Factories and warehouses move heavy, awkward loads between work cells, often in places where nobody can safely walk beside or in front of the load. One person should be able to drive such a load from a few metres away, watch its corners, and turn it in a narrow aisle. We need a battery-powered platform cart that is driven and steered by hand-held remote control.

It works indoors on dry, level concrete, with a few short ramps and door sills. It travels in a goods lift, and is lifted empty by a hoist for service. It is a middle-priced industrial product: cost matters, but not ahead of reliability. We expect to sell 40 a year.

If the remote signal is lost, or anyone presses stop, the cart must stop by itself and stay put. It must recharge overnight from a 120 or 220 V outlet.

| Target | Value |
|---|---|
| Payload, spread over the platform | 1,361 kg |
| Platform | at least 1,500 x 500 mm |
| Platform height | at most 400 mm |
| Overall width | at most 1,050 mm |
| Overall length, at any steering angle | at most 2,200 mm |
| Radius swept by the outermost point in the tightest turn | at most 2,000 mm |
| Mass, empty | at most 400 kg |
| Electrical system | 36 V, 1,800 W of drive power |
| Speed, loaded, on the level | 1.2 to 1.5 m/s |
| Ramp, loaded, driven straight | 5 %, up to 10 m long |
| Holding, loaded, without power | 10 % slope, at any steering angle |
| Stop from full speed, loaded, after loss of signal | within 1 m |
| Sills, crossed while rolling | up to 5 mm |
| Work between charges | 8 h shift with 2 h of loaded driving |
| Recharge | within 12 h |

---

**What the load does to four wheels**

I budget 305 kg for the cart. The pieces add up to nearer 360 kg, so I size for 1,361 + 360 = 1,721 kg. The load's centre lies 712 mm ahead of the rear axle on a 1,504.5 mm wheelbase, so the front carries 1,361 x 712 / 1,504.5 = 644 kg. The cart's own share brings that to about 800 kg, or 7,850 N.

On an uneven floor one front wheel can take all of that. The rear wheels, 855 mm apart, then share their 9,030 N unequally, and the worse one carries about 6,350 N.

**Turning inside two metres**

| Layout | At the brief's limits | Result |
|---|---|---|
| Two separately driven wheels, free castors | Course depends on two matched drives; a sill under one castor pushes the cart round | rejected |
| Car steering, 45° inner lock | Turning centre 1,707 mm off the middle; front corner of the body sweeps about 2,550 mm | too wide |
| One axle on a central kingpin, 75° each way | Outermost point sweeps 1,852 mm | chosen |

At 75° the turning centre lies 1,504.5 / tan 75° = 403 mm from the middle, under the inner drive tyre. The cart pivots on that wheel.

**An axle that swings under a low platform**

The front wheels are 127 mm, so the axle plate tops out at 136.5 mm, 3.5 mm lower than the lowest edge of the bracket that stays the nose. A rocking axle would need a pivot of its own below the kingpin, which level floors don't justify. So the axle is rigid, and each cast nylon wheel is rated at 900 kg.

At full lock the fork reaches 250 mm ahead of the kingpin. A nose 121 mm long would leave 66 mm of it outside, with a 3.5 mm gap above that can trap a finger or a shoe. So the nose is 201 mm long and encloses the whole swing with 11 mm to spare. It and the skirts end 30 mm above the floor, of which the foot of a 5 % ramp takes 13 mm and a sill 5 mm. The skirts hang free below the frame, so they are 4.76 mm plate; the nose is 3 mm sheet.

With all 7,850 N on one wheel, 203 mm off centre, the 50 mm kingpin sees 7,850 x 203 / 12,272 = 130 MPa. Two tapered roller bearings, 66.5 mm apart between their middles, carry it in a housing welded through the front beam.

**Steering torque, and what a sill does to it**

A 300 W worm gearmotor gives 55 N m. A 12:64 chain makes that 55 x 5.33 x 0.95 = 278 N m at the axle, at 31° a second. I estimate 115 N m to turn the loaded axle at a standstill.

The worm holds the angle without power. At a 5 mm sill one wheel is pushed back with 0.422 x 7,850 = 3,310 N, or 672 N m about the kingpin. The gearmotor's limiter slips at 225 x 5.33 = 1,200 N m. The chain then pulls 1,200 / 0.162 = 7.4 kN, a third of its strength.

**One motor for two wheels**

A 1,500 W motor gives 4.42 N m at 3,240 rpm. Through an 18:1 differential transaxle and 2:1 chains, the 285 mm tyres get 4.42 x 36 x 0.9 / 0.1425 = 1,005 N at 1.34 m/s. Rolling at 2 % and gaining 0.2 m/s² takes 680 N. The peak is 2,175 N.

Wheels mounted straight on this transaxle would save the chains, but lose their 2:1 reduction: 1,005 / 2 = 503 N at the tyres, short of the 680 N needed. With chains, the wheels sit on 35 mm shafts of their own, which see 6,350 x 106.5 / 4,209 = 161 MPa from the wheel load alone. Two flange bearings carry each.

**Frame and platform**

Low rails pass beside the batteries; posts and top rails carry the platform. If the rails worked alone, the spread payload would stress them to 90 MPa (WL/8 over two rails).

The deck is 6.35 mm plate. A tube rib under the front panel covers a load set down at the middle: the whole payload on 200 x 200 mm there gives about 165 MPa in the rib alone. Four ribs and a bar stiffen the cover over the steering.

**Power, stopping and cables**

Three 12 V, 85 Ah batteries sit low in the middle bay. Key switch, stop button, receiver relay, charger interlock, brake-release switch and the steering's ready contact lie in series. Any one of them drops the main contactor, and the spring-applied brake then closes unless its release is held open. A knob that latched could let a loaded cart run away on a ramp, so this one springs back when let go. The interface board cuts the speed limit to half beyond 25° of lock, and to a fifth beyond 50°.

The traction motor's cables run in cleats on the right rail. Cables to the front bay pass two grommets in the bulkhead.

**Forty a year: cut, fold, weld, turn**

That volume pays for welding jigs but not for dies or moulds. Flat parts therefore take their holes from the laser, and folds are straight.

| Pieces | Material | Process |
|---|---|---|
| Rails, posts, beams | S235 tube | sawn, drilled, milled where needed, welded |
| Plates, panels, nose, guards | S235 sheet and plate | laser cut, folded or rolled where needed |
| Kingpin housing, axle hub | S355 | turned, welded in; seats bored after welding |
| Steering sprocket | S355 | laser cut, reamed, teeth chamfered |
| Kingpin, wheel shafts | 42CrMo4 | turned; keyways milled in the shafts |
| Wheel hubs | C45 | turned, drilled, keyway broached |
| Spacers, bushes, standoffs | 11SMnPb30 | turned |
| Sensor cap, magnet holder | 6061-T6 | turned |
| Electrics shelf, also a heat sink | 5052-H32 | laser cut |
| Interface board | FR4 | etched, assembled |

Motors, gearboxes, bearings, chains, small sprockets, tyres, front wheels, batteries, controllers and the radio set are bought.

**Building it and getting back in**

The frame is welded, drilled and coated, then gets its rivet nuts. The complete steering axle goes up from below. The transaxle is lowered in before the rear top rails are screwed over it. Rear and drive panels, chains, hubs, guards and wheels follow in that order, because the wheels overlap the guards. Electrics, batteries and covers come last.

Slots and jack bolts give each chain 15 mm of take-up. Four screws free each deck panel. The post caps take M16 lifting eyes. DIN 580 rates each at 500 kg on slings up to 45°, so on four slings any two are strong enough for the empty cart.

**Verdicts**

| Target | Verdict |
|---|---|
| Payload 1,361 kg | not yet shown: rolling steadily, a 900 kg front wheel carries 800 kg at worst; with the other front wheel unloaded, a 0.24 g stop adds 0.24 x 1,361 x 460 / 1,504.5 = 100 kg once the payload's centre is 460 mm above the floor, and more if it is higher, so stronger front wheels must be chosen, then tested; the rear tyres' rating, for 650 kg each, is still to be confirmed |
| Platform | met: about 1,706 x 602 mm |
| Height | met: 351 mm |
| Width | met: 944 mm over the tyres |
| Length | met: 1,943 mm at any steering angle |
| Swept radius | met: 1,852 mm, at the nose's front corner |
| Mass | open until the wheel brakes are chosen: about 360 kg as modelled, over my own 305 kg budget; the brakes must stay within the 40 kg left |
| 36 V, 1,800 W | met: 1,500 + 300 W |
| Speed | met: 1.34 m/s at rated speed |
| 5 % ramp | met: 1,182 N, above the 1,005 N rating but below the 2,175 N peak, for the 8 s or so that 10 m takes |
| 10 % holding | missed if a drive chain breaks, because both wheels then run free; with both chains whole, 16 x 36 / 0.1425 = 4,040 N holds 24 % straight and about 12 % at full lock |
| Stop within 1 m | missed if a drive chain breaks; otherwise to be tested: braking takes 0.38 m, which leaves 0.46 s for the radio and brake to react |
| 5 mm sills | to be tested at full speed; static steering load is inside the limit |
| Shift | to be tested: 338 N x 1.34 m/s at an assumed 70 % efficiency is about 650 W, so 2 h use 1.3 of 3.06 kWh |
| Recharge | to be tested: 85 Ah at 12 A is 7 h plus the final taper; the charger takes 120 and 220 V |
| Goods lift | open: the buyer has to say whether the lift takes 1,761 kg, which allows 40 kg for the wheel brakes, and 1,943 x 944 mm |
| Middle price | not costed: parts and labour must be priced for 40 a year before release |

The first weak spot must be cured; the others are my trade-offs:

- The brake acts through the differential, so a broken chain on one side releases both wheels. Each wheel shaft needs a spring-applied brake of its own, which the hand release must open too; the torque for holding and stopping, the room and the added mass have to be worked out. The model below still lacks these brakes, and it can't be released for building until it has them and stronger front wheels.
- From rest against a 5 mm sill the cart lacks the force to climb; it must back off and roll.
- The rear deck panel has no rib, so it suits spread loads only.
- Turning a full load at full lock takes an estimated 800 to 1,200 N, up to a fifth over the rating, so it is for short manoeuvres.

design.py (build123d, millimetres) builds the pieces and their assembly, and ends with product, the parts list, where each made piece names the folder of its shop programs. Its other words: bodies: what moves as one, the first standing still; joins: how the copies of a body hold; joints: a tree, each at 0 in the pose drawn; couples: gears, screws, belts and cables; rolls: how it runs on the floor; cables: drawn only; order: each copy with the way it comes from, and how far; show: about six seconds of the product at work; along: threaded on before the wire is fixed; beside: lies by the product; carries: the load of its use; yearly: how many are made in a year; spec: the ratings, loads, sizes and flows of such a product; drives: what moves each axis; tools: tool points with their payload. Part 1 of 4:

FILE: design.py
"""Remote-steer powered platform cart: chain-driven rear wheels, wagon-steered front axle, 36 V.

x runs from the nose to the rear, so the cart drives toward -x and its left side is -y.
"""
import math

from build123d import *


LEFT, RIGHT = -1, 1
SIDES = (LEFT, RIGHT)

# Stock sheet and plate
GAUGE_14, GAUGE_13, GAUGE_11, GAUGE_10 = 1.9, 2.28, 3.04, 3.42
PLATE_5, PLATE_6, PLATE_8, PLATE_10, PLATE_16 = 4.76, 6.35, 7.94, 9.53, 15.88

# Stock tube: width, height, wall, corner radius
RAIL_TUBE = (38.1, 82.55, 3.175, 6)
POST_TUBE = (50.8, 50.8, 4.76, 6)
CROSS_TUBE = (50.8, 50.8, 3.175, 5)
LIGHT_TUBE = (38.1, 38.1, 3.175, 5)
TOP_TUBE = (38.1, 31.75, 4.76, 6)  # 4 above the gauge's nut
RIB_TUBE = (82.55, 38.1, 3.175, 6)
FRONT_TUBE = (127, 114.3, 4.76, 9.5)
AXLE_TUBE = (76.2, 50.8, 4.76, 7)

# ISO 273 medium clearance holes
CLEAR = {3: 3.4, 4: 4.5, 5: 5.5, 6: 6.6, 8: 9, 10: 11, 12: 13.5}

# Flush rivet nuts by thread: body, head, length
RIVET_NUT = {6: (9, 10, 16), 8: (11, 12, 18)}

# Frame
HALF = 302
FRAME_TOP = 345
DECK_TOP = FRAME_TOP + PLATE_6
POST = POST_TUBE[0]
FRONT_POST, BAY = 510, 591
MID_POST, REAR_POST = FRONT_POST + BAY, FRONT_POST + 2 * BAY
POST_Y = HALF - POST / 2
FRAME_FRONT, FRAME_REAR = FRONT_POST - POST / 2, REAR_POST + POST / 2
RAIL_BOTTOM = 97
RAIL_TOP = RAIL_BOTTOM + RAIL_TUBE[1]
RAIL_INSIDE = HALF - RAIL_TUBE[0]
RAIL_END = 1452
RAIL_LENGTH = RAIL_END - FRAME_FRONT
AXLE_CROSS_X = RAIL_END + RAIL_TUBE[0] / 2
POST_LENGTH = FRAME_TOP - PLATE_16 - RAIL_TOP
POST_MIDDLE = RAIL_TOP + POST_LENGTH / 2
POST_HOLES = [(u, v) for u in (-11, 11) for v in (-57, 63)]
REAR_POST_SIDE_HOLE, REAR_POST_HOLES = 7, (-56.5, 56.5)
LIFTING_THREAD = 16
VENT = 4  # lets the air out of a tube that is welded shut
CROSS_LENGTH, LOWER_CROSS_LENGTH = 2 * (HALF - POST), 2 * RAIL_INSIDE
TOP_RAIL_LENGTH, BEARER_LENGTH = BAY - POST, 2 * (HALF - PLATE_10)
LOWER_CROSS_X = (570, 700, MID_POST)
BEARER_X, LIGHT_UNDER = AXLE_CROSS_X + 5, FRAME_TOP - LIGHT_TUBE[1]
REAR_BAY = (MID_POST + POST / 2, BEARER_X - LIGHT_TUBE[0] / 2)
REAR_RAIL_LENGTH, REAR_RAIL_Y = REAR_BAY[1] - REAR_BAY[0] - 8, HALF - PLATE_10 - LIGHT_TUBE[0] / 2
RAIL_LUG_REACH, RAIL_LUG_SCREWS, RAIL_ACCESS = 62, (22, 47), 18  # from each end of the bay
BULKHEAD_X, BULKHEAD_BOTTOM = FRAME_FRONT - PLATE_6, 96
BULKHEAD_ARCH = (250, 178)  # half width and top, just under the electrics' shelf
GROMMETS = [(-165, 262), (225, 262)]  # y and z in the bulkhead
GROMMET_HOLE, GROMMET_BORE, GROMMET_D, GROMMET_LIP = 38, 30, 43, 3

# Deck
DECK_SEAM, DECK_PLAY = 4, 1
DECK_LENGTH, DECK_HALF = BAY + POST / 2 - DECK_SEAM / 2 - DECK_PLAY, HALF - DECK_PLAY
DECK_SCREW_X, DECK_SCREW_Y = 15, 222
CORNER_NOTCH, SEAM_NOTCH, SEAM_CHAMFER = (44, 44), (19, 47), 13
LOAD_X, RIB_LENGTH = FRAME_REAR / 2, LOWER_CROSS_LENGTH - 12

# Front module
FRONT = 3
FRONT_TOP = DECK_TOP - PLATE_5
FRONT_BOTTOM = FRONT_TOP - FRONT_TUBE[1]
FRONT_MIDDLE = FRONT_TOP - FRONT_TUBE[1] / 2
FRONT_HALF = HALF - PLATE_6
KINGPIN_X = FRONT + FRONT_TUBE[0] / 2
CHEEK_TOP, CHEEK_BOTTOM, CHEEK_KNEE, CHEEK_FOOT = 341.5, 140, 200, 420
BEAM_REAR, BEAM_CORNER = FRONT + FRONT_TUBE[0], FRONT_TUBE[3]
FLOOR_Z, FLOOR_TOP = FRONT_BOTTOM, FRONT_BOTTOM + GAUGE_10
FLOOR_FRONT = BEAM_REAR - BEAM_CORNER + math.sqrt(BEAM_CORNER**2 - (BEAM_CORNER - GAUGE_10) ** 2)  # against the beam's round edge
FLOOR_RIB_Y, FLOOR_RIB_BOTTOM, FLOOR_RIB_FRONT = 66, 214, 95
COVER_FRONT, COVER_REAR, COVER_HEM, COVER_HOLE = 10, 484, 301, 60
COVER_SCREWS, COVER_SLOT, COVER_PLAY = [(90, 321), (402, 321)], 15, 0.4
COVER_RIB_Y, COVER_RIB_GAP = (-216, -83, 83, 216), 2  # beside the steering gearbox and beyond its motor
COVER_BAR_X, COVER_BAR_HALF, COVER_BAR_DEPTH = BEAM_REAR + COVER_RIB_GAP, 250, 20
COVER_RIB_FRONT, COVER_RIB_REAR = COVER_BAR_X + PLATE_8, BULKHEAD_X - COVER_RIB_GAP
COVER_RIB_DEPTHS = [(COVER_RIB_FRONT, COVER_BAR_DEPTH), (200, 36), (350, 36), (378, 28), (COVER_RIB_REAR, 28)]  # x and depth
INLET_Y, INLET_Z, INLET_HOLE, INLET_SQUARE = -212, 285, 25, 27
BEAM_WINDOWS = [(INLET_Y, INLET_Z, 56, 56), (0, 312, 64, 48)]  # y, z, width, height in the rear wall
WINDOW_RADIUS = 8

# Nose and skirts
SKIRT_BOTTOM, SKIRT_TOP, SKIRT_FRONT, SKIRT_KNEE = 30, 266, -2, 35  # the foot of a 5 % ramp takes 13 of the height below, a sill 5
SKIRT_SCREWS = [(90, 255), (402, 255), (458, 153)]
NOSE_FRONT, NOSE_FACE, NOSE_BACK = -198, 145, 302  # encloses the fork at full lock
NOSE_TOP = FRONT_BOTTOM + GAUGE_11
NOSE_TAB, NOSE_TAB_TOP, NOSE_RELIEF, NOSE_TUCK = 266, 269, 3, 2
NOSE_SCREW_Y, NOSE_SCREW_Z, STAY_SCREW_Z = 117, 254, 152
STAY_WIDTH, STAY_FOOT, STAY_REAR, STAY_CLEAR, STAY_RADIUS = 100, 140, 60, 57, 12

# Side panels
PANEL_BOTTOM, PANEL_TOP, PANEL_SEAM = 186, 349, MID_POST - 1
PANEL_OUT = HALF + GAUGE_11
GAUGE_AT, KEY_AT, STOP_AT, KNOB_AT = (645, 278), (574, 255), (620, 220), (650, 231)
LAMP_AT, ROCKER_AT, BREAKERS_AT = (702, 219), (701, 279), [(577, 218), (576, 290)]
GAUGE_D, KEY_D, STOP_D, KNOB_D, LAMP_D = 52, 19, 16, 22, 12
PANEL_PLAY = 0.3
BREAKER_HOLE, BREAKER_EARS = 13, 19
ROCKER_HOLE = (25, 22)
ROCKER_SPARE_HOLES = [(0, -21), (0, 21), (-16, -16), (16, 16)]
ISOLATOR_AT, ISOLATOR, ISOLATOR_NECK, ISOLATOR_EARS, ISOLATOR_STUDS = (674, 262), (54, 54, 36), 24, 35, 16  # in the right panel
RELEASE_AT, RELEASE_D = (95, 245), 22  # y and z in the rear panel

# Receiver
RECEIVER_X, RECEIVER_Z, RECEIVER_SIZE, RECEIVER_LID = 875, 174, (160, 115, 68), 19
RECEIVER_FEET = (70.5, 68)
RECEIVER_GLAND_Z, RECEIVER_GLAND_HOLE = 212, 20
RECEIVER_NOSE, PLUG_THREAD, ANGLE_PLUG = 14, (12, 6), (15, 20, 38)  # M12 socket; the plug's diameter, rise and reach
MOUNT_WIDTH, MOUNT_BOTTOM, MOUNT_TOP, MOUNT_NOTCH = 211, 113, 314, (92, 60)
MOUNT_SCREWS = [(RECEIVER_X + s * 88.5, z) for s in SIDES for z in (238, 301)]
MOUNT_OUT = PANEL_OUT + PLATE_5

# Drive wheels
TYRE_D, TREAD, RIM_WIDTH, RIM_D, RIM_BORE = 285, 70, 89, 203.2, 188
RIM_LEDGE, RIM_PRESS, TYRE_BAND = 185, 0.25, 208
BAND_STRETCH = 0.15  # the tyre's band is RIM_D inside as sold, and is drawn as it sits, stretched by the rim
AXLE_X, AXLE_Z, WHEEL_Y = 1571, TYRE_D / 2, 427.5
DISC_Y = 421.5
STUD_CIRCLE, STUDS, STUD_ANGLE = 86, 6, 42
WHEEL_NUT_HEIGHT, WHEEL_NUT_THREAD = 26, 22
SHAFT_D, SHAFT_PLAY, SHAFT_END = 35, 0.03, 441
PILOT_D, PILOT_END = 50, 432
SHIM = (35.2, 45, 2)  # DIN 988, picked to take up what the welded frame and the bearings leave
STUD_LENGTH, STUD_HOLE, STUD_KNURL, STUD_HEAD = 40, 12, (12.1, 10), (18, 4)
HUB_Y, HUB_D, FLANGE_D, FLANGE_T, HUB_SCREW = 385, 60, 112, 12, 9
SHAFT_KEY, KEY_Y = (10, 8, 5, 70), 389  # DIN 6885 A: width, height, depth in the shaft, length
CLIP_GROOVE, CLIP_WIDTH, CLIP_T = 33, 1.6, 1.5  # DIN 471 for a 35 shaft

# Flange bearings UCF207
UCF_SQUARE, UCF_BOLTS, UCF_FLANGE, UCF_BOSS, UCF_LENGTH, UCF_RING, UCF_SCREW = 117, 92, 16, 34, 44.4, 47, 38
INNER_PLATE_Y, PLATE_BOTTOM, INNER_PLATE_TOP, SHAFT_HOLE = 170, 78, 207, 50
SHAFT_START = INNER_PLATE_Y - UCF_LENGTH - 7
SHAFT_LENGTH = SHAFT_END - SHAFT_START
CLIP_Y = (INNER_PLATE_Y - UCF_LENGTH - CLIP_WIDTH, PILOT_END + SHIM[2])

# Transaxle and final chains
TRANSAXLE_X, TRANSAXLE_Z = 1311, 245
OUTPUT_D, OUTPUT_JOURNAL = 25, 30  # also of the steering gearmotor
OUTPUT_KEY = (8, 7, 4, 28)
END_WASHER, END_THREAD, END_GAP = (11, 34, 3), 22, 0.5  # DIN 440, on the M10 of a DIN 332 D centre; the shaft ends short of the pinion's face
CASE_Y, CASE_WIDTH, CASE_D, TUBE_D, TUBE_END = -93, 90, 150, 46, 320
OUTPUT_START, OUTPUT_BEARING, OUTPUT_BOSS = 100, (303, 316, 42), (64, 296)  # the outer bearing stands in the side panel, 41 from the chain
MOTOR_OFFSET, MOTOR_D, MOTOR_LENGTH, BRAKE_D, BRAKE_LENGTH = (-118, -25), 114, 190, 102, 52
MOTOR_FACE = CASE_Y + CASE_WIDTH / 2
PAD_Y, PAD_SIZE, PAD_BOLTS = 222, (100, 44, 22), 38
SEAT_TOP, SEAT_LENGTH, SEAT_FOOT, SEAT_EDGE = 215, 124, 115, 197
TAKE_UP, SLACKEN = 15, 4  # travel from a new, taut chain: over 2 % of wear in each of the three, and room to close its link
SLOT_TRAVEL, SLOT_SHIFT = TAKE_UP + SLACKEN, (TAKE_UP - SLACKEN) / 2
SEAT_X = TRANSAXLE_X - SLOT_SHIFT
JACK_Z, LUG_SIZE, JACK_LENGTH = 227, (40, 34), 40
JACK_RISE, JACK_GAP = JACK_Z - SEAT_TOP + PLATE_6, (SEAT_LENGTH - PAD_SIZE[0]) / 2 - SLOT_SHIFT  # of the bolt over its lug's foot; from the lug to what it pushes
PLATE_6_RADIUS = 8
CHAIN_50 = (15.875, 10.16, 9.53, 2, 15)  # ANSI 50: pitch, roller, inner width, plate, plate height
PINION_TEETH, SPROCKET_TEETH, TOOTH_50, PINION_LENGTH = 15, 30, 8.7, 32
SPROCKET_Y = HALF + UCF_LENGTH
OUTPUT_SHOULDER = SPROCKET_Y + TOOTH_50 - PINION_LENGTH

# Chain guards
GUARD_OUT, GUARD_RADIUS, GUARD_REAR, GUARD_SLOPE = 370, 93, 1724, 30
GUARD_BOTTOM, GUARD_HEEL, GUARD_DRAIN, GUARD_HOLE = 32, 84, 30, FLANGE_D + 6  # it comes off over the hub
GUARD_BEND = 3
GUARD_DEPTH = GUARD_OUT - GAUGE_14 - PANEL_OUT
GUARD_SCREWS = [(1231, TRANSAXLE_Z), *[(REAR_POST + REAR_POST_SIDE_HOLE, POST_MIDDLE + v) for v in REAR_POST_HOLES]]
STANDOFF_AF, STANDOFF_STUD, STANDOFF_RELIEF, STANDOFF_THREAD = 12.7, 22, (6, 2.5), 14

# Steering axle
FRONT_WHEEL_D, FRONT_WHEEL_WIDTH, FRONT_WHEEL_Y = 127, 50, 203
FRONT_AXLE_Z = FRONT_WHEEL_D / 2
FORK_GAP, FORK_TOP = 62, 136.5
FORK_UNDER = FORK_TOP - PLATE_6
FORK_OUTLINE = [(70, 120), (50, 55), (24, 41.5)]  # half width and height, from the bend down
FORK_IN, FORK_OUT = FRONT_WHEEL_Y - FORK_GAP / 2, FRONT_WHEEL_Y + FORK_GAP / 2
KEEPER_SIZE, KEEPER_ABOVE = (48, 25), 10
AXLE_BEAM_LENGTH = 2 * (FORK_IN - PLATE_6)
WHEEL_BEARING, BEARING_PRESS = (20, 47, 14), 0.08  # 6204, pressed into the nylon
BUSH_HEAD, BUSH_BORE, BUSH_PLAY, WHEEL_FLOAT = 26, 12.2, 0.03, 0.5
STEER_RANGE = 75  # the cart then pivots on its inner drive wheel
END_STOP_ANGLE, END_STOP_RADIUS, END_STOP_LENGTH, END_STOP_BOTTOM = STEER_RANGE + 2, 135, 48, 203

# Kingpin
LOWER_TAPER, UPPER_TAPER = (50, 80, 20), (40, 68, 19)  # tapered roller bearings 32010 and 32008
LOWER_BEARING_Z, UPPER_BEARING_Z = 191, 258
AXLE_HUB_D, AXLE_HUB_END, AXLE_HUB_FOOT, AXLE_HUB_CONE = 76.2, 60, 73, (166, 179)  # both ends are turned down: shank below, the seal's track above
AXLE_HUB_HOLE = AXLE_HUB_END + 0.4
KINGPIN_D, KINGPIN_TOP, KINGPIN_THREAD, KINGPIN_PLAY, KINGPIN_PRESS = LOWER_TAPER[0], 308, 24, 0.02, 0.04
KINGPIN_HEAD, KINGPIN_UNDERCUT, KINGPIN_CONE = (60, 6), (49, 3), (236, 254)
KINGPIN_FOOT, KINGPIN_STEP = AXLE_HUB_FOOT - KINGPIN_HEAD[1], LOWER_BEARING_Z - 2
KINGPIN_SHOULDER, KINGPIN_RELIEF = UPPER_BEARING_Z + UPPER_TAPER[2] - 1, (21.6, 4)
HOUSING_D, HOUSING_BORE, HOUSING_BOTTOM, NUT_ROOM, CAGE_ROOM = 95.25, 60.325, 182, 69, (72, 4)
HOUSING_HOLE = HOUSING_D + 0.4
CAP_D, CAP_Z, CAP_T, CAP_SCREW_Z, SENSOR_CABLE_Z = 72, 325, 20, 329, 314
CAP_RING, CAP_GROOVE, CAP_NECK, CAP_HEAD = (67, 3), (67.2, 8, 12), (56, 14, 17), 62  # O-ring; groove and neck: diameter, from, to
SENSOR_EARS, SENSOR_HEIGHT, SENSOR_THREAD, SENSOR_HOLE = 24, 15, 10, 14
SENSOR_SOCKET, SENSOR_PLUG = (8, 23), (10, 4, 60)  # diameter and reach from the axis; diameter, overlap and length
CAP_SCREW, CAP_DOG, CAP_SEAT = 16, (3.5, 2.5), (3.6, 2)  # ISO 4028 M5: length, point; the point's seat in the cap
MAGNET, HOLDER, HOLDER_SEAT = (6, 3), (15.875, 8), 16
SEAL_WIDTH, CUP_PRESS = 8, 0.05

# Steering drive
STEER_PINION_TEETH, STEER_TEETH = 12, 64  # for ANSI 50 chain
STEER_PINION_HUB, STEER_PINION_LENGTH, STEER_KEY = 43, 40, (8, 7, 4, 36)
STEER_SPROCKET_Z, STEER_SPROCKET_HOLE, TOOTH_CHAMFER = 191, 104, 1.5
STEER_SPROCKET_TOP, STEER_CHAIN_Z = STEER_SPROCKET_Z + PLATE_8, STEER_SPROCKET_Z + PLATE_8 / 2
SPACERS = [(u, v) for u in (-55, 55) for v in (-100, -45, 45, 100)]
SPACER_D, SPACER_LENGTH = 22.225, STEER_SPROCKET_Z - FORK_TOP
SPIGOT_D, SPIGOT_LENGTH, SPIGOT_PLAY = 14, 5, 0.03
GEARMOTOR_X, GEARMOTOR_BOLTS, GEARMOTOR_HEIGHT, GEARMOTOR_HALF = 335, 100, 103, 72
STEER_PINION_Z = STEER_CHAIN_Z - TOOTH_50 / 2

# Batteries: BCI group 24
TRAY_X, TRAY_SIZE, TRAY_BOTTOM = 891, (330, 600), 61
TRAY_SPARE_HOLES, TRAY_HOLE_Z = (-142, -115), 81
TRAY_FLOOR = TRAY_BOTTOM + GAUGE_13
BATTERY, BATTERY_PITCH, BATTERY_POSTS, POST_HEIGHT = (260, 173, 205), 175, (95, 40), 20
BATTERY_TOP = TRAY_FLOOR + BATTERY[2]
STRAP_SIZE, STRAP_BOLTS, STRAP_ROD = (310, 40), 142, 250
BATTERY_TAPER, BATTERY_TAPE, TAPE_LIFT, CURB_SIZE, CURB_PLAY = 4, (5, 20), 1, (308, 560), 2

# Electrics
SHELF_X, SHELF_SIZE, SHELF_SCREW_Y = 635, (176, 480), 225
SHELF_TOP = RAIL_TOP + PLATE_5
CONTROLLER_AT, CONTROLLER, CONTROLLER_HOLES = (635, 5), (156, 91, 48), (140, 72)
CONTACTOR_AT, CONTACTOR, CONTACTOR_HOLES = (600, 150), (44, 48, 62), 62
FUSE_AT, FUSE_BLOCK, FUSE_HOLES, FUSE_STUDS = (690, 145), (34, 120, 18), 104, 61
AUX_FUSE_AT, AUX_FUSE, AUX_FUSE_HOLES, AUX_FUSE_TABS = (625, 200), (36, 16, 24), 54, 20
BOARD_AT, BOARD, BOARD_HOLES, BOARD_POST = (635, -130), (130, 90, 1.6), (120, 80), 14
BOARD_Z = RAIL_TOP + BOARD_POST
SOCKETS = {  # latching Molex sockets, no two alike: middle on the board, series, ways
    "supply": (-44, 34, "Mini-Fit", 4), "panel": (0, -36, "Micro-Fit", 16), "receiver": (56, 0, "Micro-Fit", 6), "charger": (-28, 35, "Micro-Fit", 2),
    "lever": (19, 35, "Micro-Fit", 3), "contactor": (3, 35, "Micro-Fit", 4), "traction": (40, 35, "Micro-Fit", 5), "steering": (-13, 35, "Micro-Fit", 8),
}
CHARGER_AT, CHARGER, CHARGER_HOLES = (300, -190), (190, 130, 65), (170, 146)
STEER_DRIVER_AT, STEER_DRIVER, STEER_DRIVER_HOLES = (215, 170), (70, 110, 34), (50, 126)
FOOT_T = 4
EARTH_AT = (165, -270)
CLEATS_X, CLEAT_Y, CLEAT_STUD, CLEAT_WAYS = (800, 990), 283, 22, {200: 6, 214: 8, 230: 8}  # height: cable

CONSOLE_AT, CONSOLE, STICK_Y, RAIL_Z, RAIL_D = (-8, 530), (80, 168, 78), 42, 115, 17
HANDSET_AT, HANDSET = (-126, 651), (228, 62, 40)
DOCK_AT, DOCK = (-212, 704), (68, 118, 21)

# ISO fasteners by thread
BUTTON_HEAD = {3: (5.7, 1.65, 2), 4: (7.6, 2.2, 2.5), 5: (9.5, 2.75, 3), 6: (10.5, 3.3, 4), 8: (14, 4.4, 5)}  # head, height, key
HEXAGON = {5: (8, 3.5, 4.7, 6.2), 6: (10, 4, 5.2, 7), 8: (13, 5.3, 6.8, 9.2), 10: (16, 6.4, 8.4, 11.4), 12: (18, 7.5, 10.8, 14.4), 24: (36, 15, 15, 24)}  # flats, head, nut, lock nut
WASHER = {6: (6.4, 12, 1.6), 8: (8.4, 16, 1.6), 10: (10.5, 20, 2), 12: (13, 24, 2.5), 24: (26, 50, 4)}  # ISO 7089; the M24 is ASTM F436M, wide enough for the face of the 32008's cone
CAP_HEAD_SCREW = {10: (16, 8), 12: (18, 10)}  # head, key
COUNTERSUNK_M6 = 13.44

ON_BASE = (Align.CENTER, Align.CENTER, Align.MIN)
HANGING = (Align.CENTER, Align.CENTER, Align.MAX)


# ---------------------------------------------------------------- shapes that several pieces share

def polar(radius, degrees, centre=(0, 0)):
    return centre[0] + radius * math.cos(math.radians(degrees)), centre[1] + radius * math.sin(math.radians(degrees))


def corners(width, height):
    return [(u * width / 2, v * height / 2) for u in SIDES for v in SIDES]


def datum(x, y):
    """A sketch plane in the cart's own measures, for a flat piece whose origin lies at x, y."""
    return Plane((-x, -y, 0))


def holes(points, diameter):
    with BuildSketch(mode=Mode.PRIVATE) as pattern:
        with Locations(*points):
            Circle(diameter / 2)
    return pattern.sketch


def outline(points, radius=0):
    with BuildSketch(mode=Mode.PRIVATE) as shape:
        Polygon(*points, align=None)
        if shape.face().normal_at().Z < 0:
            Polygon(*points[::-1], align=None, mode=Mode.REPLACE)
        if radius:
            fillet(shape.vertices(), radius)
    return shape.sketch


def box_outline(x0, x1, y0, y1, radius=2):
    return outline([(x0, y0), (x1, y0), (x1, y1), (x0, y1)], radius)


def folded(points, thickness, radius):
    """The section of a sheet whose outside runs through the points, turning left at each bend."""
    with BuildSketch(mode=Mode.PRIVATE) as section:
        with BuildLine():
            FilletPolyline(*points, radius=radius + thickness)
            offset(amount=thickness, side=Side.LEFT)
        make_face()
    return section.sketch


def flange(start, end, thickness, leg, way):
    """A square bend and its leg on the edge start to end of a sheet that lies left of it, from z = 0 up; way 1 folds up, -1 down."""
    along = Vector(*end) - Vector(*start)
    outward = Vector(along.Y, -along.X).normalized()
    first = Vector(*(start if way < 0 else end), thickness if way < 0 else 0)
    with BuildPart(mode=Mode.PRIVATE) as bend:
        with BuildSketch(Plane(first, x_dir=outward, z_dir=-way * along)):
            with Locations((0, 2 * thickness)):
                Circle(2 * thickness)
                Circle(thickness, mode=Mode.SUBTRACT)
            Rectangle(2 * thickness, 2 * thickness, align=Align.MIN, mode=Mode.INTERSECT)
            add(box_outline(thickness, 2 * thickness, 2 * thickness, leg, 0))
        extrude(amount=along.length)
    return bend.part


def tube(section, length):
    """Stock tube along z about its middle, its width along x."""
    width, height, wall, radius = section
    with BuildPart(mode=Mode.PRIVATE) as stock:
        with BuildSketch():
            RectangleRounded(width, height, radius)
            RectangleRounded(width - 2 * wall, height - 2 * wall, radius - wall, mode=Mode.SUBTRACT)
        extrude(amount=length / 2, both=True)
    return stock.part


def turned(profile):
    """A solid about z from (diameter, z) points."""
    with BuildPart(mode=Mode.PRIVATE) as solid:
        with BuildSketch(Plane.XZ):
            add(outline([(d / 2, z) for d, z in profile]))
        revolve(axis=Axis.Z)
    return solid.part


def bore(at, way, diameter, depth, point=False):
    """What a drill takes out from a place, along a way; with point, its 118 degree tip too."""
    tip = point * diameter / 2 / math.tan(math.radians(59))
    return Plane(at, z_dir=way) * turned([(0, 0), (diameter, 0), (diameter, depth), (0, depth + tip)])


def rivet_hole(at, way, thread, wall):
    """The drilled and lightly countersunk seat of a flush rivet nut."""
    body, head, _ = RIVET_NUT[thread]
    return Plane(at, z_dir=way) * turned([(0, 0), (head, 0), (body, (head - body) / 2), (body, wall), (0, wall)])


def vent_place(section, length):
    """In a tube's side, on the neutral axis of its bending."""
    return section[0] / 2, 0, length / 4


def vent(section, length):
    return bore(vent_place(section, length), (-1, 0, 0), VENT, section[2])


def keyway(shaft, key, z):
    """The seat of a round-ended key on the +x side of a shaft along z."""
    width, height, depth, length = key
    with BuildPart(mode=Mode.PRIVATE) as seat:
        with BuildSketch(Plane.YZ.offset(shaft / 2 - depth)):
            with Locations((0, z)):
                SlotOverall(length, width, rotation=90)
        extrude(amount=height)
    return seat.part


def key_top(shaft, key):
    return shaft / 2 - key[2] + key[1]


def keyed_bore(shaft, key):
    with BuildSketch(mode=Mode.PRIVATE) as hole:
        Circle(shaft / 2)
        Rectangle(key_top(shaft, key) + 0.3, key[0], align=(Align.MIN, Align.CENTER))
    return hole.sketch


def pitch_radius(chain, teeth):
    return chain[0] / 2 / math.sin(math.pi / teeth)


def tooth_ring(teeth, root, flank, flank_start, flank_end):
    """A roller chain sprocket with a roller seat on +x, from the radii of its root circle and flank, and the ends of one flank."""
    mirrored, step = lambda p: Vector(p.X, -p.Y), 360 / teeth
    with BuildLine(mode=Mode.PRIVATE) as tooth:
        RadiusArc(mirrored(flank_end), mirrored(flank_start), -flank)
        ThreePointArc(mirrored(flank_start), (root, 0), flank_start)
        RadiusArc(flank_start, flank_end, -flank)
        Line(flank_end, mirrored(flank_end).rotate(Axis.Z, step))
    return Face(Wire([edge.rotate(Axis.Z, k * step) for k in range(teeth) for edge in tooth.edges()]))


def bought_teeth(chain, teeth):
    """Each flank is the arc that a leaving roller sweeps."""
    pitch, seat = chain[0], chain[1] / 2 + 0.06
    here, there = (Vector(*polar(pitch_radius(chain, teeth), a)) for a in (0, 360 / teeth))
    chord = (there - here).normalized()
    return tooth_ring(teeth, here.X - seat, pitch - seat, here + chord * seat, there - chord.rotate(Axis.Z, 27) * (pitch - seat))


def cut_teeth(chain, teeth):
    """Gaps and tips lie midway between the limits of ISO 606."""
    (pitch, roller, *_), circle = chain, pitch_radius(chain, teeth)
    seat, half_seat = 0.505 * roller + 0.0345 * roller ** (1 / 3), 65 - 45 / teeth
    flank = roller * (0.06 * (teeth + 2) + 0.004 * (teeth**2 + 180))
    tip = circle + (pitch * (1.125 - 0.8 / teeth) - roller) / 2
    flank_start, centre = (Vector(*polar(reach, 180 - half_seat, (circle, 0))) for reach in (seat, seat + flank))
    back = math.degrees(math.acos((tip**2 + centre.length**2 - flank**2) / (2 * tip * centre.length)))
    return tooth_ring(teeth, circle - seat, flank, flank_start, centre.normalized().rotate(Axis.Z, -back) * tip)


def chain_run(chain, big_teeth, small_teeth, small_at):
    """Roller centres of a chain round a big sprocket at the origin and a small one, and the angle of a seated roller on each."""
    big, small = pitch_radius(chain, big_teeth), pitch_radius(chain, small_teeth)
    distance, heading = math.hypot(*small_at), math.degrees(math.atan2(small_at[1], small_at[0]))
    half_wrap = math.degrees(math.acos((big - small) / distance))
    on_big, on_small = big_teeth * (1 - half_wrap / 180), small_teeth * half_wrap / 180
    links = 2 * round((on_big + on_small) / 2 + math.sqrt(distance**2 - (big - small) ** 2) / chain[0])
    span = (links - on_big - on_small) / 2
    between = lambda a, b, share: (a[0] + (b[0] - a[0]) * share, a[1] + (b[1] - a[1]) * share)
    small_phase = heading - half_wrap - (on_big + span) * 360 / small_teeth
    rollers = []
    for k in range(links):
        if k <= on_big:
            rollers.append(polar(big, heading + half_wrap + k * 360 / big_teeth))
        elif k < on_big + span:
            rollers.append(between(polar(big, heading - half_wrap), polar(small, heading - half_wrap, small_at), (k - on_big) / span))
        elif k <= links - span:
            rollers.append(polar(small, small_phase + k * 360 / small_teeth, small_at))
        else:
            rollers.append(between(polar(small, heading + half_wrap, small_at), polar(big, heading + half_wrap), 1 - (links - k) / span))
    return rollers, (heading + half_wrap) % (360 / big_teeth), small_phase % (360 / small_teeth)


DRIVE_ROLLERS, WHEEL_ANGLE, PINION_ANGLE = chain_run(CHAIN_50, SPROCKET_TEETH, PINION_TEETH, (TRANSAXLE_X - AXLE_X, TRANSAXLE_Z - AXLE_Z))
STEER_ROLLERS, STEER_ANGLE, STEER_PINION_ANGLE = chain_run(CHAIN_50, STEER_TEETH, STEER_PINION_TEETH, (GEARMOTOR_X - KINGPIN_X, 0))
WHEEL_ANGLE += round((STUD_ANGLE - 30 - WHEEL_ANGLE) * SPROCKET_TEETH / 360) * 360 / SPROCKET_TEETH
STUD_PLACES = [polar(STUD_CIRCLE / 2, (k + 0.5) * 360 / STUDS) for k in range(STUDS)]


# ---------------------------------------------------------------- welded frame

def make_rail():
    with BuildPart() as rail:
        add(tube(RAIL_TUBE, RAIL_LENGTH))
        add(vent(RAIL_TUBE, RAIL_LENGTH), mode=Mode.SUBTRACT)
    return rail.part


def make_top_rail():
    with BuildPart() as rail:
        add(tube(TOP_TUBE, TOP_RAIL_LENGTH))
        add(vent(TOP_TUBE, TOP_RAIL_LENGTH), mode=Mode.SUBTRACT)
    return rail.part


REAR_RAIL_SCREWS = [side * ((REAR_BAY[1] - REAR_BAY[0]) / 2 - u) for side in SIDES for u in RAIL_LUG_SCREWS]  # from the rail's middle


def make_rear_top_rail():
    """Carries the top chord on to the bearing plate, and the rear deck's edge; it is screwed in once the transaxle has been lowered past it."""
    _, height, wall, _ = LIGHT_TUBE
    with BuildPart() as rail:
        add(tube(LIGHT_TUBE, REAR_RAIL_LENGTH))
        for z in REAR_RAIL_SCREWS:
            add(bore((0, height / 2, z), (0, -1, 0), RAIL_ACCESS, wall), mode=Mode.SUBTRACT)
            add(bore((0, -height / 2, z), (0, 1, 0), CLEAR[10], wall), mode=Mode.SUBTRACT)
    return rail.part


def rail_lug(tail):
    """Reaches along +x under an end of the rear top rail."""
    with BuildPart() as lug:
        with BuildSketch():
            add(box_outline(-tail, RAIL_LUG_REACH, -LIGHT_TUBE[0] / 2, LIGHT_TUBE[0] / 2))
            add(holes([(u, 0) for u in RAIL_LUG_SCREWS], 10), mode=Mode.SUBTRACT)
        extrude(amount=PLATE_10)
    return lug.part


def make_post_lug():
    return rail_lug(0)


def make_bearer_lug():
    return rail_lug(LIGHT_TUBE[0])


def make_post():
    with BuildPart() as post:
        add(tube(POST_TUBE, POST_LENGTH))
        for u, v in POST_HOLES:
            add(rivet_hole((u, -POST / 2, v), (0, 1, 0), 8, POST_TUBE[2]), mode=Mode.SUBTRACT)
    return post.part


def make_rear_post():
    with BuildPart() as post:
        add(tube(POST_TUBE, POST_LENGTH))
        for v in REAR_POST_HOLES:
            add(rivet_hole((REAR_POST_SIDE_HOLE, -POST / 2, v), (0, 1, 0), 8, POST_TUBE[2]), mode=Mode.SUBTRACT)
            add(rivet_hole((POST / 2, 0, v), (-1, 0, 0), 8, POST_TUBE[2]), mode=Mode.SUBTRACT)
    return post.part


def make_post_cap():
    """Closes a post and takes a DIN 580 M16 lifting eye."""
    with BuildPart() as cap:
        with BuildSketch():
            RectangleRounded(POST, POST, POST_TUBE[3])
            Circle(LIFTING_THREAD / 2, mode=Mode.SUBTRACT)
        extrude(amount=PLATE_16)
    return cap.part


def make_cross_tube():
    with BuildPart() as cross:
        add(tube(CROSS_TUBE, CROSS_LENGTH))
        for u, v in corners(2 * DECK_SCREW_X, 2 * DECK_SCREW_Y):
            add(rivet_hole((u, CROSS_TUBE[1] / 2, v), (0, -1, 0), 6, CROSS_TUBE[2]), mode=Mode.SUBTRACT)
    return cross.part


def make_lower_cross_tube():
    with BuildPart() as cross:
        add(tube(LIGHT_TUBE, LOWER_CROSS_LENGTH))
        for side in SIDES:
            add(rivet_hole((0, LIGHT_TUBE[1] / 2, side * SHELF_SCREW_Y), (0, -1, 0), 6, LIGHT_TUBE[2]), mode=Mode.SUBTRACT)
    return cross.part


def make_axle_cross_tube():
    with BuildPart() as cross:
        add(tube(RAIL_TUBE, 2 * HALF))
    return cross.part


def make_rear_cross_tube():
    with BuildPart() as cross:
        add(tube(CROSS_TUBE, 2 * HALF))
    return cross.part


def make_deck_bearer():
    with BuildPart() as bearer:
        add(tube(LIGHT_TUBE, BEARER_LENGTH))
        add(vent(LIGHT_TUBE, BEARER_LENGTH), mode=Mode.SUBTRACT)
    return bearer.part


def bearing_holes():
    """The face of a UCF207 flange bearing."""
    return holes([(AXLE_X + u, AXLE_Z + v) for u, v in corners(UCF_BOLTS, UCF_BOLTS)], CLEAR[12]) + holes([(AXLE_X, AXLE_Z)], SHAFT_HOLE)


def make_outer_bearing_plate():
    front, rear = RAIL_END + RAIL_TUBE[0], FRAME_REAR - POST
    with BuildPart() as plate:
        with BuildSketch(datum(AXLE_X, AXLE_Z)):
            add(outline([(front, PLATE_BOTTOM), (rear, PLATE_BOTTOM), (rear, FRAME_TOP), (RAIL_END, FRAME_TOP), (RAIL_END, RAIL_TOP), (front, RAIL_TOP)]))
            add(box_outline(front + 10, rear - 30, 228, FRAME_TOP - 35, 20), mode=Mode.SUBTRACT)
            add(bearing_holes(), mode=Mode.SUBTRACT)
        extrude(amount=PLATE_10)
    return plate.part


def make_inner_bearing_plate():
    with BuildPart() as plate:
        with BuildSketch(datum(AXLE_X, AXLE_Z)):
            add(box_outline(RAIL_END + RAIL_TUBE[0], FRAME_REAR - POST, PLATE_BOTTOM, INNER_PLATE_TOP, 10))
            add(bearing_holes(), mode=Mode.SUBTRACT)
        extrude(amount=PLATE_10)
    return plate.part


def make_transaxle_seat():
    """An angle on the rail; its slots let the transaxle slide to tension the chains."""
    back = RAIL_INSIDE - PAD_Y
    with BuildPart() as seat:
        with BuildSketch(Plane.YZ):
            add(folded([(back, SEAT_FOOT - SEAT_TOP), (back, 0), (SEAT_EDGE - PAD_Y, 0)], PLATE_6, PLATE_6_RADIUS))
        extrude(amount=SEAT_LENGTH / 2, both=True)
        with BuildSketch():
            with GridLocations(2 * PAD_BOLTS, 0, 2, 1):
                SlotCenterToCenter(SLOT_TRAVEL, CLEAR[10])
        extrude(amount=-PLATE_6, mode=Mode.SUBTRACT)
    return seat.part


def make_jack_lug():
    with BuildPart() as lug:
        with BuildSketch():
            add(box_outline(-LUG_SIZE[0] / 2, LUG_SIZE[0] / 2, -JACK_RISE, LUG_SIZE[1] - JACK_RISE, 3))
            Circle(8 / 2, mode=Mode.SUBTRACT)
        extrude(amount=PLATE_10)
    return lug.part


def make_battery_tray():
    t = GAUGE_13
    x, y = (size / 2 - 2 * t for size in TRAY_SIZE)
    rim = [(-x, -y), (x, -y), (x, y), (-x, y)]
    with BuildPart() as tray:
        with BuildSketch():
            add(outline(rim))
            add(holes(corners(2 * STRAP_BOLTS, BATTERY_PITCH), CLEAR[8]), mode=Mode.SUBTRACT)
        extrude(amount=t)
        for start, end in zip(rim, rim[1:] + rim[:1]):
            add(flange(start, end, t, RAIL_BOTTOM - TRAY_BOTTOM, 1))
        with BuildSketch(Plane.XZ):
            add(holes([(u, TRAY_HOLE_Z - TRAY_BOTTOM) for u in TRAY_SPARE_HOLES], CLEAR[5]))
        extrude(amount=TRAY_SIZE[1], both=True, mode=Mode.SUBTRACT)
    return tray.part


def make_bulkhead():
    arch, crown = BULKHEAD_ARCH
    with BuildPart() as wall:
        with BuildSketch(datum(0, BULKHEAD_BOTTOM)) as plate:
            add(box_outline(-HALF, HALF, BULKHEAD_BOTTOM, FRONT_TOP, 0))
            add(box_outline(-arch, arch, 0, crown, 30), mode=Mode.SUBTRACT)
            fillet(plate.vertices().group_by(Axis.Y)[0] + plate.vertices().group_by(Axis.Y)[-1], 6)
            add(holes(GROMMETS, GROMMET_HOLE), mode=Mode.SUBTRACT)
        extrude(amount=PLATE_6)
    return wall.part


CHEEK_NUTS = [(x - FRONT, z - FRONT_BOTTOM) for x, z in COVER_SCREWS + SKIRT_SCREWS]


def front_cheek(side):
    """The side wall of the front module, from the front beam back to the bulkhead; the two differ in the face that is countersunk."""
    with BuildPart() as cheek:
        with BuildSketch(datum(FRONT, FRONT_BOTTOM)) as wall:
            add(outline([(FRONT, FRONT_BOTTOM), (CHEEK_KNEE, FRONT_BOTTOM), (CHEEK_FOOT, CHEEK_BOTTOM), (BULKHEAD_X, CHEEK_BOTTOM), (BULKHEAD_X, CHEEK_TOP), (FRONT, CHEEK_TOP)]))
            fillet(wall.vertices().group_by(Axis.X)[0], FRONT_TUBE[3])
        extrude(amount=PLATE_6)
        for x, z in CHEEK_NUTS:
            add(rivet_hole((x, z, PLATE_6 * (side == LEFT)), (0, 0, side), 8, PLATE_6), mode=Mode.SUBTRACT)
    return cheek.part


def make_left_cheek():
    return front_cheek(LEFT)


def make_right_cheek():
    return front_cheek(RIGHT)


def placed(centre, pattern):
    return [(centre[0] + u, centre[1] + v) for u, v in pattern]


FLOOR_STUDS = placed(CHARGER_AT, corners(*CHARGER_HOLES)) + placed(STEER_DRIVER_AT, corners(*STEER_DRIVER_HOLES))
GEARMOTOR_SCREWS = placed((GEARMOTOR_X, 0), corners(GEARMOTOR_BOLTS, GEARMOTOR_BOLTS))


def make_front_floor():
    with BuildPart() as floor:
        with BuildSketch(datum(GEARMOTOR_X, 0)):
            add(box_outline(FLOOR_FRONT, BULKHEAD_X, -FRONT_HALF, FRONT_HALF))
            with Locations(*placed((SLOT_SHIFT, 0), GEARMOTOR_SCREWS)):
                SlotCenterToCenter(SLOT_TRAVEL, CLEAR[10], mode=Mode.SUBTRACT)
            with Locations((GEARMOTOR_X + SLOT_SHIFT, 0)):
                SlotCenterToCenter(SLOT_TRAVEL, 44.5, mode=Mode.SUBTRACT)
            add(holes(FLOOR_STUDS, 5), mode=Mode.SUBTRACT)
            add(holes([EARTH_AT], 6), mode=Mode.SUBTRACT)
            with Locations(CHARGER_AT), GridLocations(24, 0, 6, 1):
                SlotOverall(100, 8, rotation=90, mode=Mode.SUBTRACT)  # bare the charger's base to the air below
        extrude(amount=GAUGE_10)
    return floor.part


def make_floor_rib():
    """One each side of the steering gearmotor takes its chain's pull to the front beam and the bulkhead."""
    with BuildPart() as rib:
        with BuildSketch(datum(FLOOR_FRONT, FLOOR_RIB_BOTTOM)):
            add(box_outline(FLOOR_RIB_FRONT, BULKHEAD_X, FLOOR_RIB_BOTTOM, FLOOR_Z))
        extrude(amount=PLATE_6)
    return rib.part


def make_steering_stop():
    """Hangs under the front beam in the way of the sprocket's stop screw: 3.5 kN at the motor's current limit."""
    with BuildPart() as stop:
        with BuildSketch():
            RectangleRounded(END_STOP_LENGTH, FRONT_BOTTOM - END_STOP_BOTTOM, 1, align=(Align.CENTER, Align.MIN))
        extrude(amount=PLATE_10)
    return stop.part


def make_front_beam():
    """Lies along z here: its y is the cart's z, and its z the cart's -y."""
    width, height, wall, _ = FRONT_TUBE
    on_front = lambda y, z: (-width / 2, z - FRONT_MIDDLE, -y)
    with BuildPart() as beam:
        add(tube(FRONT_TUBE, 2 * FRONT_HALF))
        add(bore((0, -height / 2, 0), (0, 1, 0), HOUSING_HOLE, height), mode=Mode.SUBTRACT)
        with BuildSketch(Plane.YZ):
            for y, z, across, high in BEAM_WINDOWS:
                with Locations((z - FRONT_MIDDLE, -y)):
                    RectangleRounded(high, across, WINDOW_RADIUS)
        extrude(amount=width / 2, mode=Mode.SUBTRACT)
        for side in SIDES:
            add(rivet_hole(on_front(side * NOSE_SCREW_Y, NOSE_SCREW_Z), (1, 0, 0), 8, wall), mode=Mode.SUBTRACT)
        add(bore(on_front(INLET_Y, INLET_Z), (1, 0, 0), INLET_HOLE, wall), mode=Mode.SUBTRACT)
        for y, z in placed((INLET_Y, INLET_Z), corners(INLET_SQUARE, INLET_SQUARE)):
            add(bore(on_front(y, z), (1, 0, 0), CLEAR[3], wall), mode=Mode.SUBTRACT)
    return beam.part


def housing_bores(stock=0):
    """Diameter and height up the inside of the kingpin housing: the lower seat, and the upper seat with the room above it."""
    big, small = (taper[1] - CUP_PRESS - stock for taper in (LOWER_TAPER, UPPER_TAPER))
    low, high, ledge, top = (z - HOUSING_BOTTOM for z in (LOWER_BEARING_Z + LOWER_TAPER[2], UPPER_BEARING_Z, CAP_Z, FRONT_TOP))
    cap, (cage, depth), width = CAP_D - stock, CAGE_ROOM, UPPER_TAPER[2]
    lower = [(big + stock + 2, 0), (big, 1 + stock / 2), (big, low), (cage, low), (cage, low + depth), (HOUSING_BORE, low + depth)]
    upper = [(HOUSING_BORE, high), (small, high), (small, high + width - 2 * stock), (NUT_ROOM, high + width + 2), (NUT_ROOM, ledge), (cap, ledge), (cap, top - 1 - stock / 2), (CAP_D + 2, top)]
    return lower, upper


def make_kingpin_housing():
    lower, upper = housing_bores()
    with BuildPart() as housing:
        add(turned([*lower, *upper, (HOUSING_D, upper[-1][1]), (HOUSING_D, 0)]))
        add(bore((HOUSING_D / 2, 0, CAP_SCREW_Z - HOUSING_BOTTOM), (-1, 0, 0), 5, 14), mode=Mode.SUBTRACT)
        add(bore((HOUSING_D / 2, 0, SENSOR_CABLE_Z - HOUSING_BOTTOM), (-1, 0, 0), SENSOR_HOLE, 16), mode=Mode.SUBTRACT)
    return housing.part


def make_nose_stay():
    """Reaches over the steering sprocket to the nose's middle screw; its origin lies on the kingpin's axis."""
    tip, rear, waist = NOSE_FRONT + GAUGE_11 - KINGPIN_X, STAY_REAR - KINGPIN_X, FRONT - KINGPIN_X
    narrow = tip + 30
    with BuildPart() as stay:
        with BuildSketch(Plane.XZ):
            add(folded([(rear, 0), (tip, 0), (tip, CHEEK_BOTTOM - FRONT_BOTTOM)], PLATE_8, STAY_RADIUS))
        extrude(amount=STAY_FOOT / 2, both=True)
        with BuildSketch():
            edge = [(tip, STAY_WIDTH / 2), (narrow, STAY_WIDTH / 2), (waist, STAY_FOOT / 2), (rear, STAY_FOOT / 2)]
            add(outline(edge + [(x, -y) for x, y in edge[::-1]]))
            Circle(STAY_CLEAR, mode=Mode.SUBTRACT)
        extrude(amount=CHEEK_BOTTOM - FRONT_BOTTOM, mode=Mode.INTERSECT)
        add(bore((tip, 0, STAY_SCREW_Z - FRONT_BOTTOM), (1, 0, 0), 8, PLATE_8), mode=Mode.SUBTRACT)
    return stay.part


# ---------------------------------------------------------------- deck and covers

DECK_HOLES = [(x, side * DECK_SCREW_Y) for x in (DECK_SCREW_X, BAY + DECK_SCREW_X) for side in SIDES]  # from the middle post outward


def make_deck_panel():
    """Runs along +x from the middle post's centre; the front one is turned round."""
    near, far = DECK_SEAM / 2, DECK_SEAM / 2 + DECK_LENGTH
    edge = [
        (near, HALF - SEAM_NOTCH[1]), (near + SEAM_NOTCH[0] - SEAM_CHAMFER, HALF - SEAM_NOTCH[1]), (near + SEAM_NOTCH[0], HALF - SEAM_NOTCH[1] + SEAM_CHAMFER),
        (near + SEAM_NOTCH[0], DECK_HALF), (far - CORNER_NOTCH[0], DECK_HALF), (far - CORNER_NOTCH[0], HALF - CORNER_NOTCH[1]), (far, HALF - CORNER_NOTCH[1]),
    ]
    with BuildPart() as deck:
        with BuildSketch():
            add(outline([(x, -y) for x, y in edge] + edge[::-1], 3))
        extrude(amount=PLATE_6)
        with Locations(*[(x, y, PLATE_6) for x, y in DECK_HOLES]):
            CounterSinkHole(CLEAR[6] / 2, COUNTERSUNK_M6 / 2, counter_sink_angle=90)
    return deck.part


def make_deck_rib():
    """Stitch-welded under the front deck panel at the load's middle, so that it lifts off the batteries with it: 165 MPa with the whole payload on 200 x 200."""
    with BuildPart() as rib:
        add(tube(RIB_TUBE, RIB_LENGTH))
    return rib.part


def make_front_cover():
    out, hem = HALF + COVER_PLAY + PLATE_5, COVER_HEM - DECK_TOP
    with BuildPart() as cover:
        with BuildSketch(Plane.YZ.offset(COVER_FRONT - KINGPIN_X)):
            add(folded([(out, hem), (out, 0), (-out, 0), (-out, hem)], PLATE_5, PLATE_5))
        extrude(amount=COVER_REAR - COVER_FRONT)
        Cylinder(COVER_HOLE / 2, PLATE_5, align=HANGING, mode=Mode.SUBTRACT)
        with BuildSketch(Plane.XZ):
            with Locations(*placed((-KINGPIN_X, -DECK_TOP), COVER_SCREWS)):
                SlotOverall(COVER_SLOT, CLEAR[8], rotation=90)
        extrude(amount=out, both=True, mode=Mode.SUBTRACT)
    return cover.part

def make_cover_rib():
    """Four are stitch-welded under the front cover and lift off with it; the shallow end passes over the steering motor's neck. 165 MPa with the whole payload on 200 x 200 in the middle."""
    with BuildPart() as rib:
        with BuildSketch(datum(COVER_RIB_FRONT, 0)):
            add(outline([(COVER_RIB_REAR, 0), (COVER_RIB_FRONT, 0), *[(x, -depth) for x, depth in COVER_RIB_DEPTHS]], 1))
        extrude(amount=PLATE_8)
    return rib.part


def make_cover_bar():
    """Joins the cover ribs' front ends, and spreads their load along the front beam."""
    with BuildPart() as bar:
        with BuildSketch():
            add(box_outline(-COVER_BAR_HALF, COVER_BAR_HALF, -COVER_BAR_DEPTH, 0, 1))
        extrude(amount=PLATE_8)
    return bar.part


def make_nose():
    """A top with three facets folded down and a tab folded up; z = 0 is the top's underside."""
    t = GAUGE_11
    front, rear = NOSE_FRONT + 2 * t, FRONT - 2 * t
    rim = [(rear, NOSE_BACK), (front, NOSE_FACE), (front, -NOSE_FACE), (rear, -NOSE_BACK)]
    with BuildPart() as nose:
        with BuildSketch():
            add(outline(rim))
            for side in SIDES:  # beside the tab the top runs on under the beam's round edge
                add(box_outline(rear, FRONT + NOSE_TUCK, side * (NOSE_TAB / 2 + NOSE_RELIEF), side * FRONT_HALF, 0))
        extrude(amount=t)
        for start, end in zip(rim, rim[1:]):
            add(flange(start, end, t, NOSE_TOP - SKIRT_BOTTOM, -1))
        add(flange((rear, -NOSE_TAB / 2), (rear, NOSE_TAB / 2), t, NOSE_TAB_TOP - FRONT_BOTTOM, 1))
        fillet(nose.edges().filter_by(Axis.X).group_by(Axis.Z)[-1], 8)
        for side in SIDES:
            add(bore((FRONT, side * NOSE_SCREW_Y, NOSE_SCREW_Z - FRONT_BOTTOM), (-1, 0, 0), CLEAR[8], t), mode=Mode.SUBTRACT)
        add(bore((NOSE_FRONT, 0, STAY_SCREW_Z - FRONT_BOTTOM), (1, 0, 0), CLEAR[8], t), mode=Mode.SUBTRACT)
    return nose.part


def make_skirt():
    with BuildPart() as skirt:
        with BuildSketch(datum(0, SKIRT_BOTTOM)) as side:
            add(outline([(SKIRT_FRONT, SKIRT_BOTTOM), (BULKHEAD_X, SKIRT_BOTTOM), (BULKHEAD_X, SKIRT_TOP), (SKIRT_KNEE, SKIRT_TOP), (SKIRT_FRONT, NOSE_TOP - 3)]))
            knee = side.vertices().group_by(Axis.Y)[-1].sort_by(Axis.X)[0]
            fillet([v for v in side.vertices() if v != knee], 2)
            fillet(side.vertices().group_by(Axis.Y)[-1].sort_by(Axis.X)[0], 20)
            add(holes(SKIRT_SCREWS, CLEAR[8]), mode=Mode.SUBTRACT)
        extrude(amount=PLATE_5)
    return skirt.part


SIDE_PANEL_SCREWS = [(post + u, POST_MIDDLE + v) for post in (FRONT_POST, MID_POST) for u, v in POST_HOLES if u < 0]
DRIVE_PANEL_SCREWS = [(MID_POST + u, POST_MIDDLE + v) for u, v in POST_HOLES if u > 0]
REAR_PANEL_SCREWS = [(side * POST_Y, POST_MIDDLE + v) for side in SIDES for v in REAR_POST_HOLES]
RECEIVER_SCREWS = [(RECEIVER_X + side * RECEIVER_FEET[0], RECEIVER_Z + RECEIVER_FEET[1]) for side in SIDES]
BREAKER_SCREWS = [(x + side * BREAKER_EARS, z) for x, z in BREAKERS_AT for side in SIDES]
ISOLATOR_SCREWS = placed(ISOLATOR_AT, [(side * ISOLATOR_EARS, 0) for side in SIDES])


def side_panel_blank():
    return box_outline(FRAME_FRONT + 1, PANEL_SEAM - 0.5, PANEL_BOTTOM, PANEL_TOP) - holes(SIDE_PANEL_SCREWS, CLEAR[8])


def make_side_panel():
    with BuildPart() as panel:
        with BuildSketch(datum(FRONT_POST, PANEL_BOTTOM)):
            add(side_panel_blank())
            add(holes([ISOLATOR_AT], ISOLATOR_NECK + PANEL_PLAY), mode=Mode.SUBTRACT)
            add(holes(ISOLATOR_SCREWS, CLEAR[5]), mode=Mode.SUBTRACT)
        extrude(amount=GAUGE_11)
    return panel.part


def make_control_panel():
    with BuildPart() as panel:
        with BuildSketch(datum(FRONT_POST, PANEL_BOTTOM)):
            add(side_panel_blank())
            for place, barrel in ((GAUGE_AT, GAUGE_D), (KEY_AT, KEY_D), (STOP_AT, STOP_D), (KNOB_AT, KNOB_D), (LAMP_AT, LAMP_D)):
                add(holes([place], barrel + PANEL_PLAY), mode=Mode.SUBTRACT)
            add(holes(BREAKERS_AT, BREAKER_HOLE), mode=Mode.SUBTRACT)
            add(holes(BREAKER_SCREWS, CLEAR[4]), mode=Mode.SUBTRACT)
            with Locations(ROCKER_AT):
                RectangleRounded(*ROCKER_HOLE, 1, mode=Mode.SUBTRACT)
            add(holes(placed(ROCKER_AT, ROCKER_SPARE_HOLES), CLEAR[3]), mode=Mode.SUBTRACT)
            add(holes(RECEIVER_SCREWS, CLEAR[5]), mode=Mode.SUBTRACT)
            add(holes(MOUNT_SCREWS, CLEAR[6]), mode=Mode.SUBTRACT)
            add(holes([(RECEIVER_X, RECEIVER_GLAND_Z)], RECEIVER_GLAND_HOLE), mode=Mode.SUBTRACT)
        extrude(amount=GAUGE_11)
    return panel.part


def make_drive_panel():
    notch = UCF_SQUARE / 2 + 4
    with BuildPart() as panel:
        with BuildSketch(datum(MID_POST, PANEL_BOTTOM)):
            add(box_outline(PANEL_SEAM + 0.5, FRAME_REAR + GAUGE_14, PANEL_BOTTOM, PANEL_TOP))
            add(box_outline(AXLE_X - notch, AXLE_X + notch, AXLE_Z, AXLE_Z + notch, 10), mode=Mode.SUBTRACT)
            with Locations((SEAT_X, TRANSAXLE_Z)):
                SlotCenterToCenter(SLOT_TRAVEL, OUTPUT_BOSS[0] + 6, mode=Mode.SUBTRACT)
            add(holes(DRIVE_PANEL_SCREWS + GUARD_SCREWS, CLEAR[8]), mode=Mode.SUBTRACT)
        extrude(amount=GAUGE_11)
    return panel.part


def make_rear_panel():
    with BuildPart() as panel:
        with BuildSketch(datum(0, PANEL_BOTTOM)):
            add(box_outline(-HALF + 0.5, HALF - 0.5, PANEL_BOTTOM, PANEL_TOP))
            add(holes(REAR_PANEL_SCREWS, CLEAR[8]), mode=Mode.SUBTRACT)
            add(holes([RELEASE_AT], RELEASE_D + PANEL_PLAY), mode=Mode.SUBTRACT)
        extrude(amount=GAUGE_14)
    return panel.part


def guard_outline(inset):
    """The guard's side about the transaxle's axis, so far inside its skin."""
    radius, rear, bottom = GUARD_RADIUS - inset, GUARD_REAR - TRANSAXLE_X - inset, GUARD_BOTTOM - TRANSAXLE_Z + inset
    chin = polar(radius, 270 - GUARD_SLOPE)
    toe = (chin[0] + (chin[1] - bottom) / math.tan(math.radians(GUARD_SLOPE)), bottom)
    heel = GUARD_HEEL - inset * (2 - math.sqrt(2))
    with BuildSketch(mode=Mode.PRIVATE) as side:
        with BuildLine():
            FilletPolyline(chin, toe, (rear - heel, bottom), (rear, bottom + heel), (rear, radius), (0, radius), radius=GUARD_BEND + GAUGE_14 - inset)
            CenterArc((0, 0), radius, 90, 180 - GUARD_SLOPE)
        make_face()
    return side.sketch


def make_guard_face():
    with BuildPart() as face:
        with BuildSketch():
            add(guard_outline(0))
            add(holes(placed((-TRANSAXLE_X, -TRANSAXLE_Z), GUARD_SCREWS), CLEAR[6]), mode=Mode.SUBTRACT)
            add(holes([(AXLE_X - TRANSAXLE_X, AXLE_Z - TRANSAXLE_Z)], GUARD_HOLE), mode=Mode.SUBTRACT)
        extrude(amount=GAUGE_14)
    return face.part


def make_guard_rim():
    """One strip, rolled round the pinion and folded round the sprocket; its ends leave a drain at the bottom."""
    with BuildPart() as rim:
        with BuildSketch():
            add(guard_outline(0))
            add(guard_outline(GAUGE_14), mode=Mode.SUBTRACT)
            with Locations((AXLE_X - TRANSAXLE_X - GUARD_DRAIN / 2, GUARD_BOTTOM - TRANSAXLE_Z)):
                Rectangle(GUARD_DRAIN, 4 * GAUGE_14, mode=Mode.SUBTRACT)
        extrude(amount=GUARD_DEPTH)
    return rim.part


def standoff_stud():
    relief, width = STANDOFF_RELIEF
    return [(6.4, -STANDOFF_STUD), (8, 0.8 - STANDOFF_STUD), (8, -width), (relief, -width), (relief, 0)]


def make_guard_standoff():
    with BuildPart() as standoff:
        with BuildSketch():
            RegularPolygon(STANDOFF_AF / 2, 6, major_radius=False)
        extrude(amount=GUARD_DEPTH)
        add(turned([(0, -STANDOFF_STUD), *standoff_stud(), (0, 0)]))
        add(bore((0, 0, GUARD_DEPTH), (0, 0, -1), 6, STANDOFF_THREAD), mode=Mode.SUBTRACT)
        add(bore((0, 0, GUARD_DEPTH), (0, 0, -1), 5, STANDOFF_THREAD + 3, point=True), mode=Mode.SUBTRACT)
    return standoff.part


def make_receiver_plate():
    edge = [(MOUNT_WIDTH / 2, MOUNT_BOTTOM), (MOUNT_WIDTH / 2, MOUNT_TOP), (MOUNT_NOTCH[0] / 2, MOUNT_TOP), (MOUNT_NOTCH[0] / 2, MOUNT_TOP - MOUNT_NOTCH[1])]
    with BuildPart() as plate:
        with BuildSketch(datum(RECEIVER_X, RECEIVER_Z)):
            add(outline(placed((RECEIVER_X, 0), edge + [(-x, z) for x, z in edge[::-1]]), 6))
            add(holes(MOUNT_SCREWS, CLEAR[6]), mode=Mode.SUBTRACT)
            add(holes(RECEIVER_SCREWS, CLEAR[5]), mode=Mode.SUBTRACT)
            add(holes([(RECEIVER_X, RECEIVER_GLAND_Z)], RECEIVER_GLAND_HOLE), mode=Mode.SUBTRACT)
        extrude(amount=PLATE_5)
    return plate.part


# ---------------------------------------------------------------- drive wheels

def make_wheel_shaft():
    """42CrMo4 bar as sold, quenched and tempered; z = 0 is its inner end."""
    d = SHAFT_D - SHAFT_PLAY
    with BuildPart() as shaft:
        Cylinder(d / 2, SHAFT_LENGTH, align=ON_BASE)
        chamfer(shaft.edges().filter_by(GeomType.CIRCLE), 1)
        for y in CLIP_Y:
            z = y - SHAFT_START
            add(turned([(CLIP_GROOVE, z), (SHAFT_D, z), (SHAFT_D, z + CLIP_WIDTH), (CLIP_GROOVE, z + CLIP_WIDTH)]), mode=Mode.SUBTRACT)
        add(keyway(SHAFT_D, SHAFT_KEY, KEY_Y - SHAFT_START), mode=Mode.SUBTRACT)
    return shaft.part
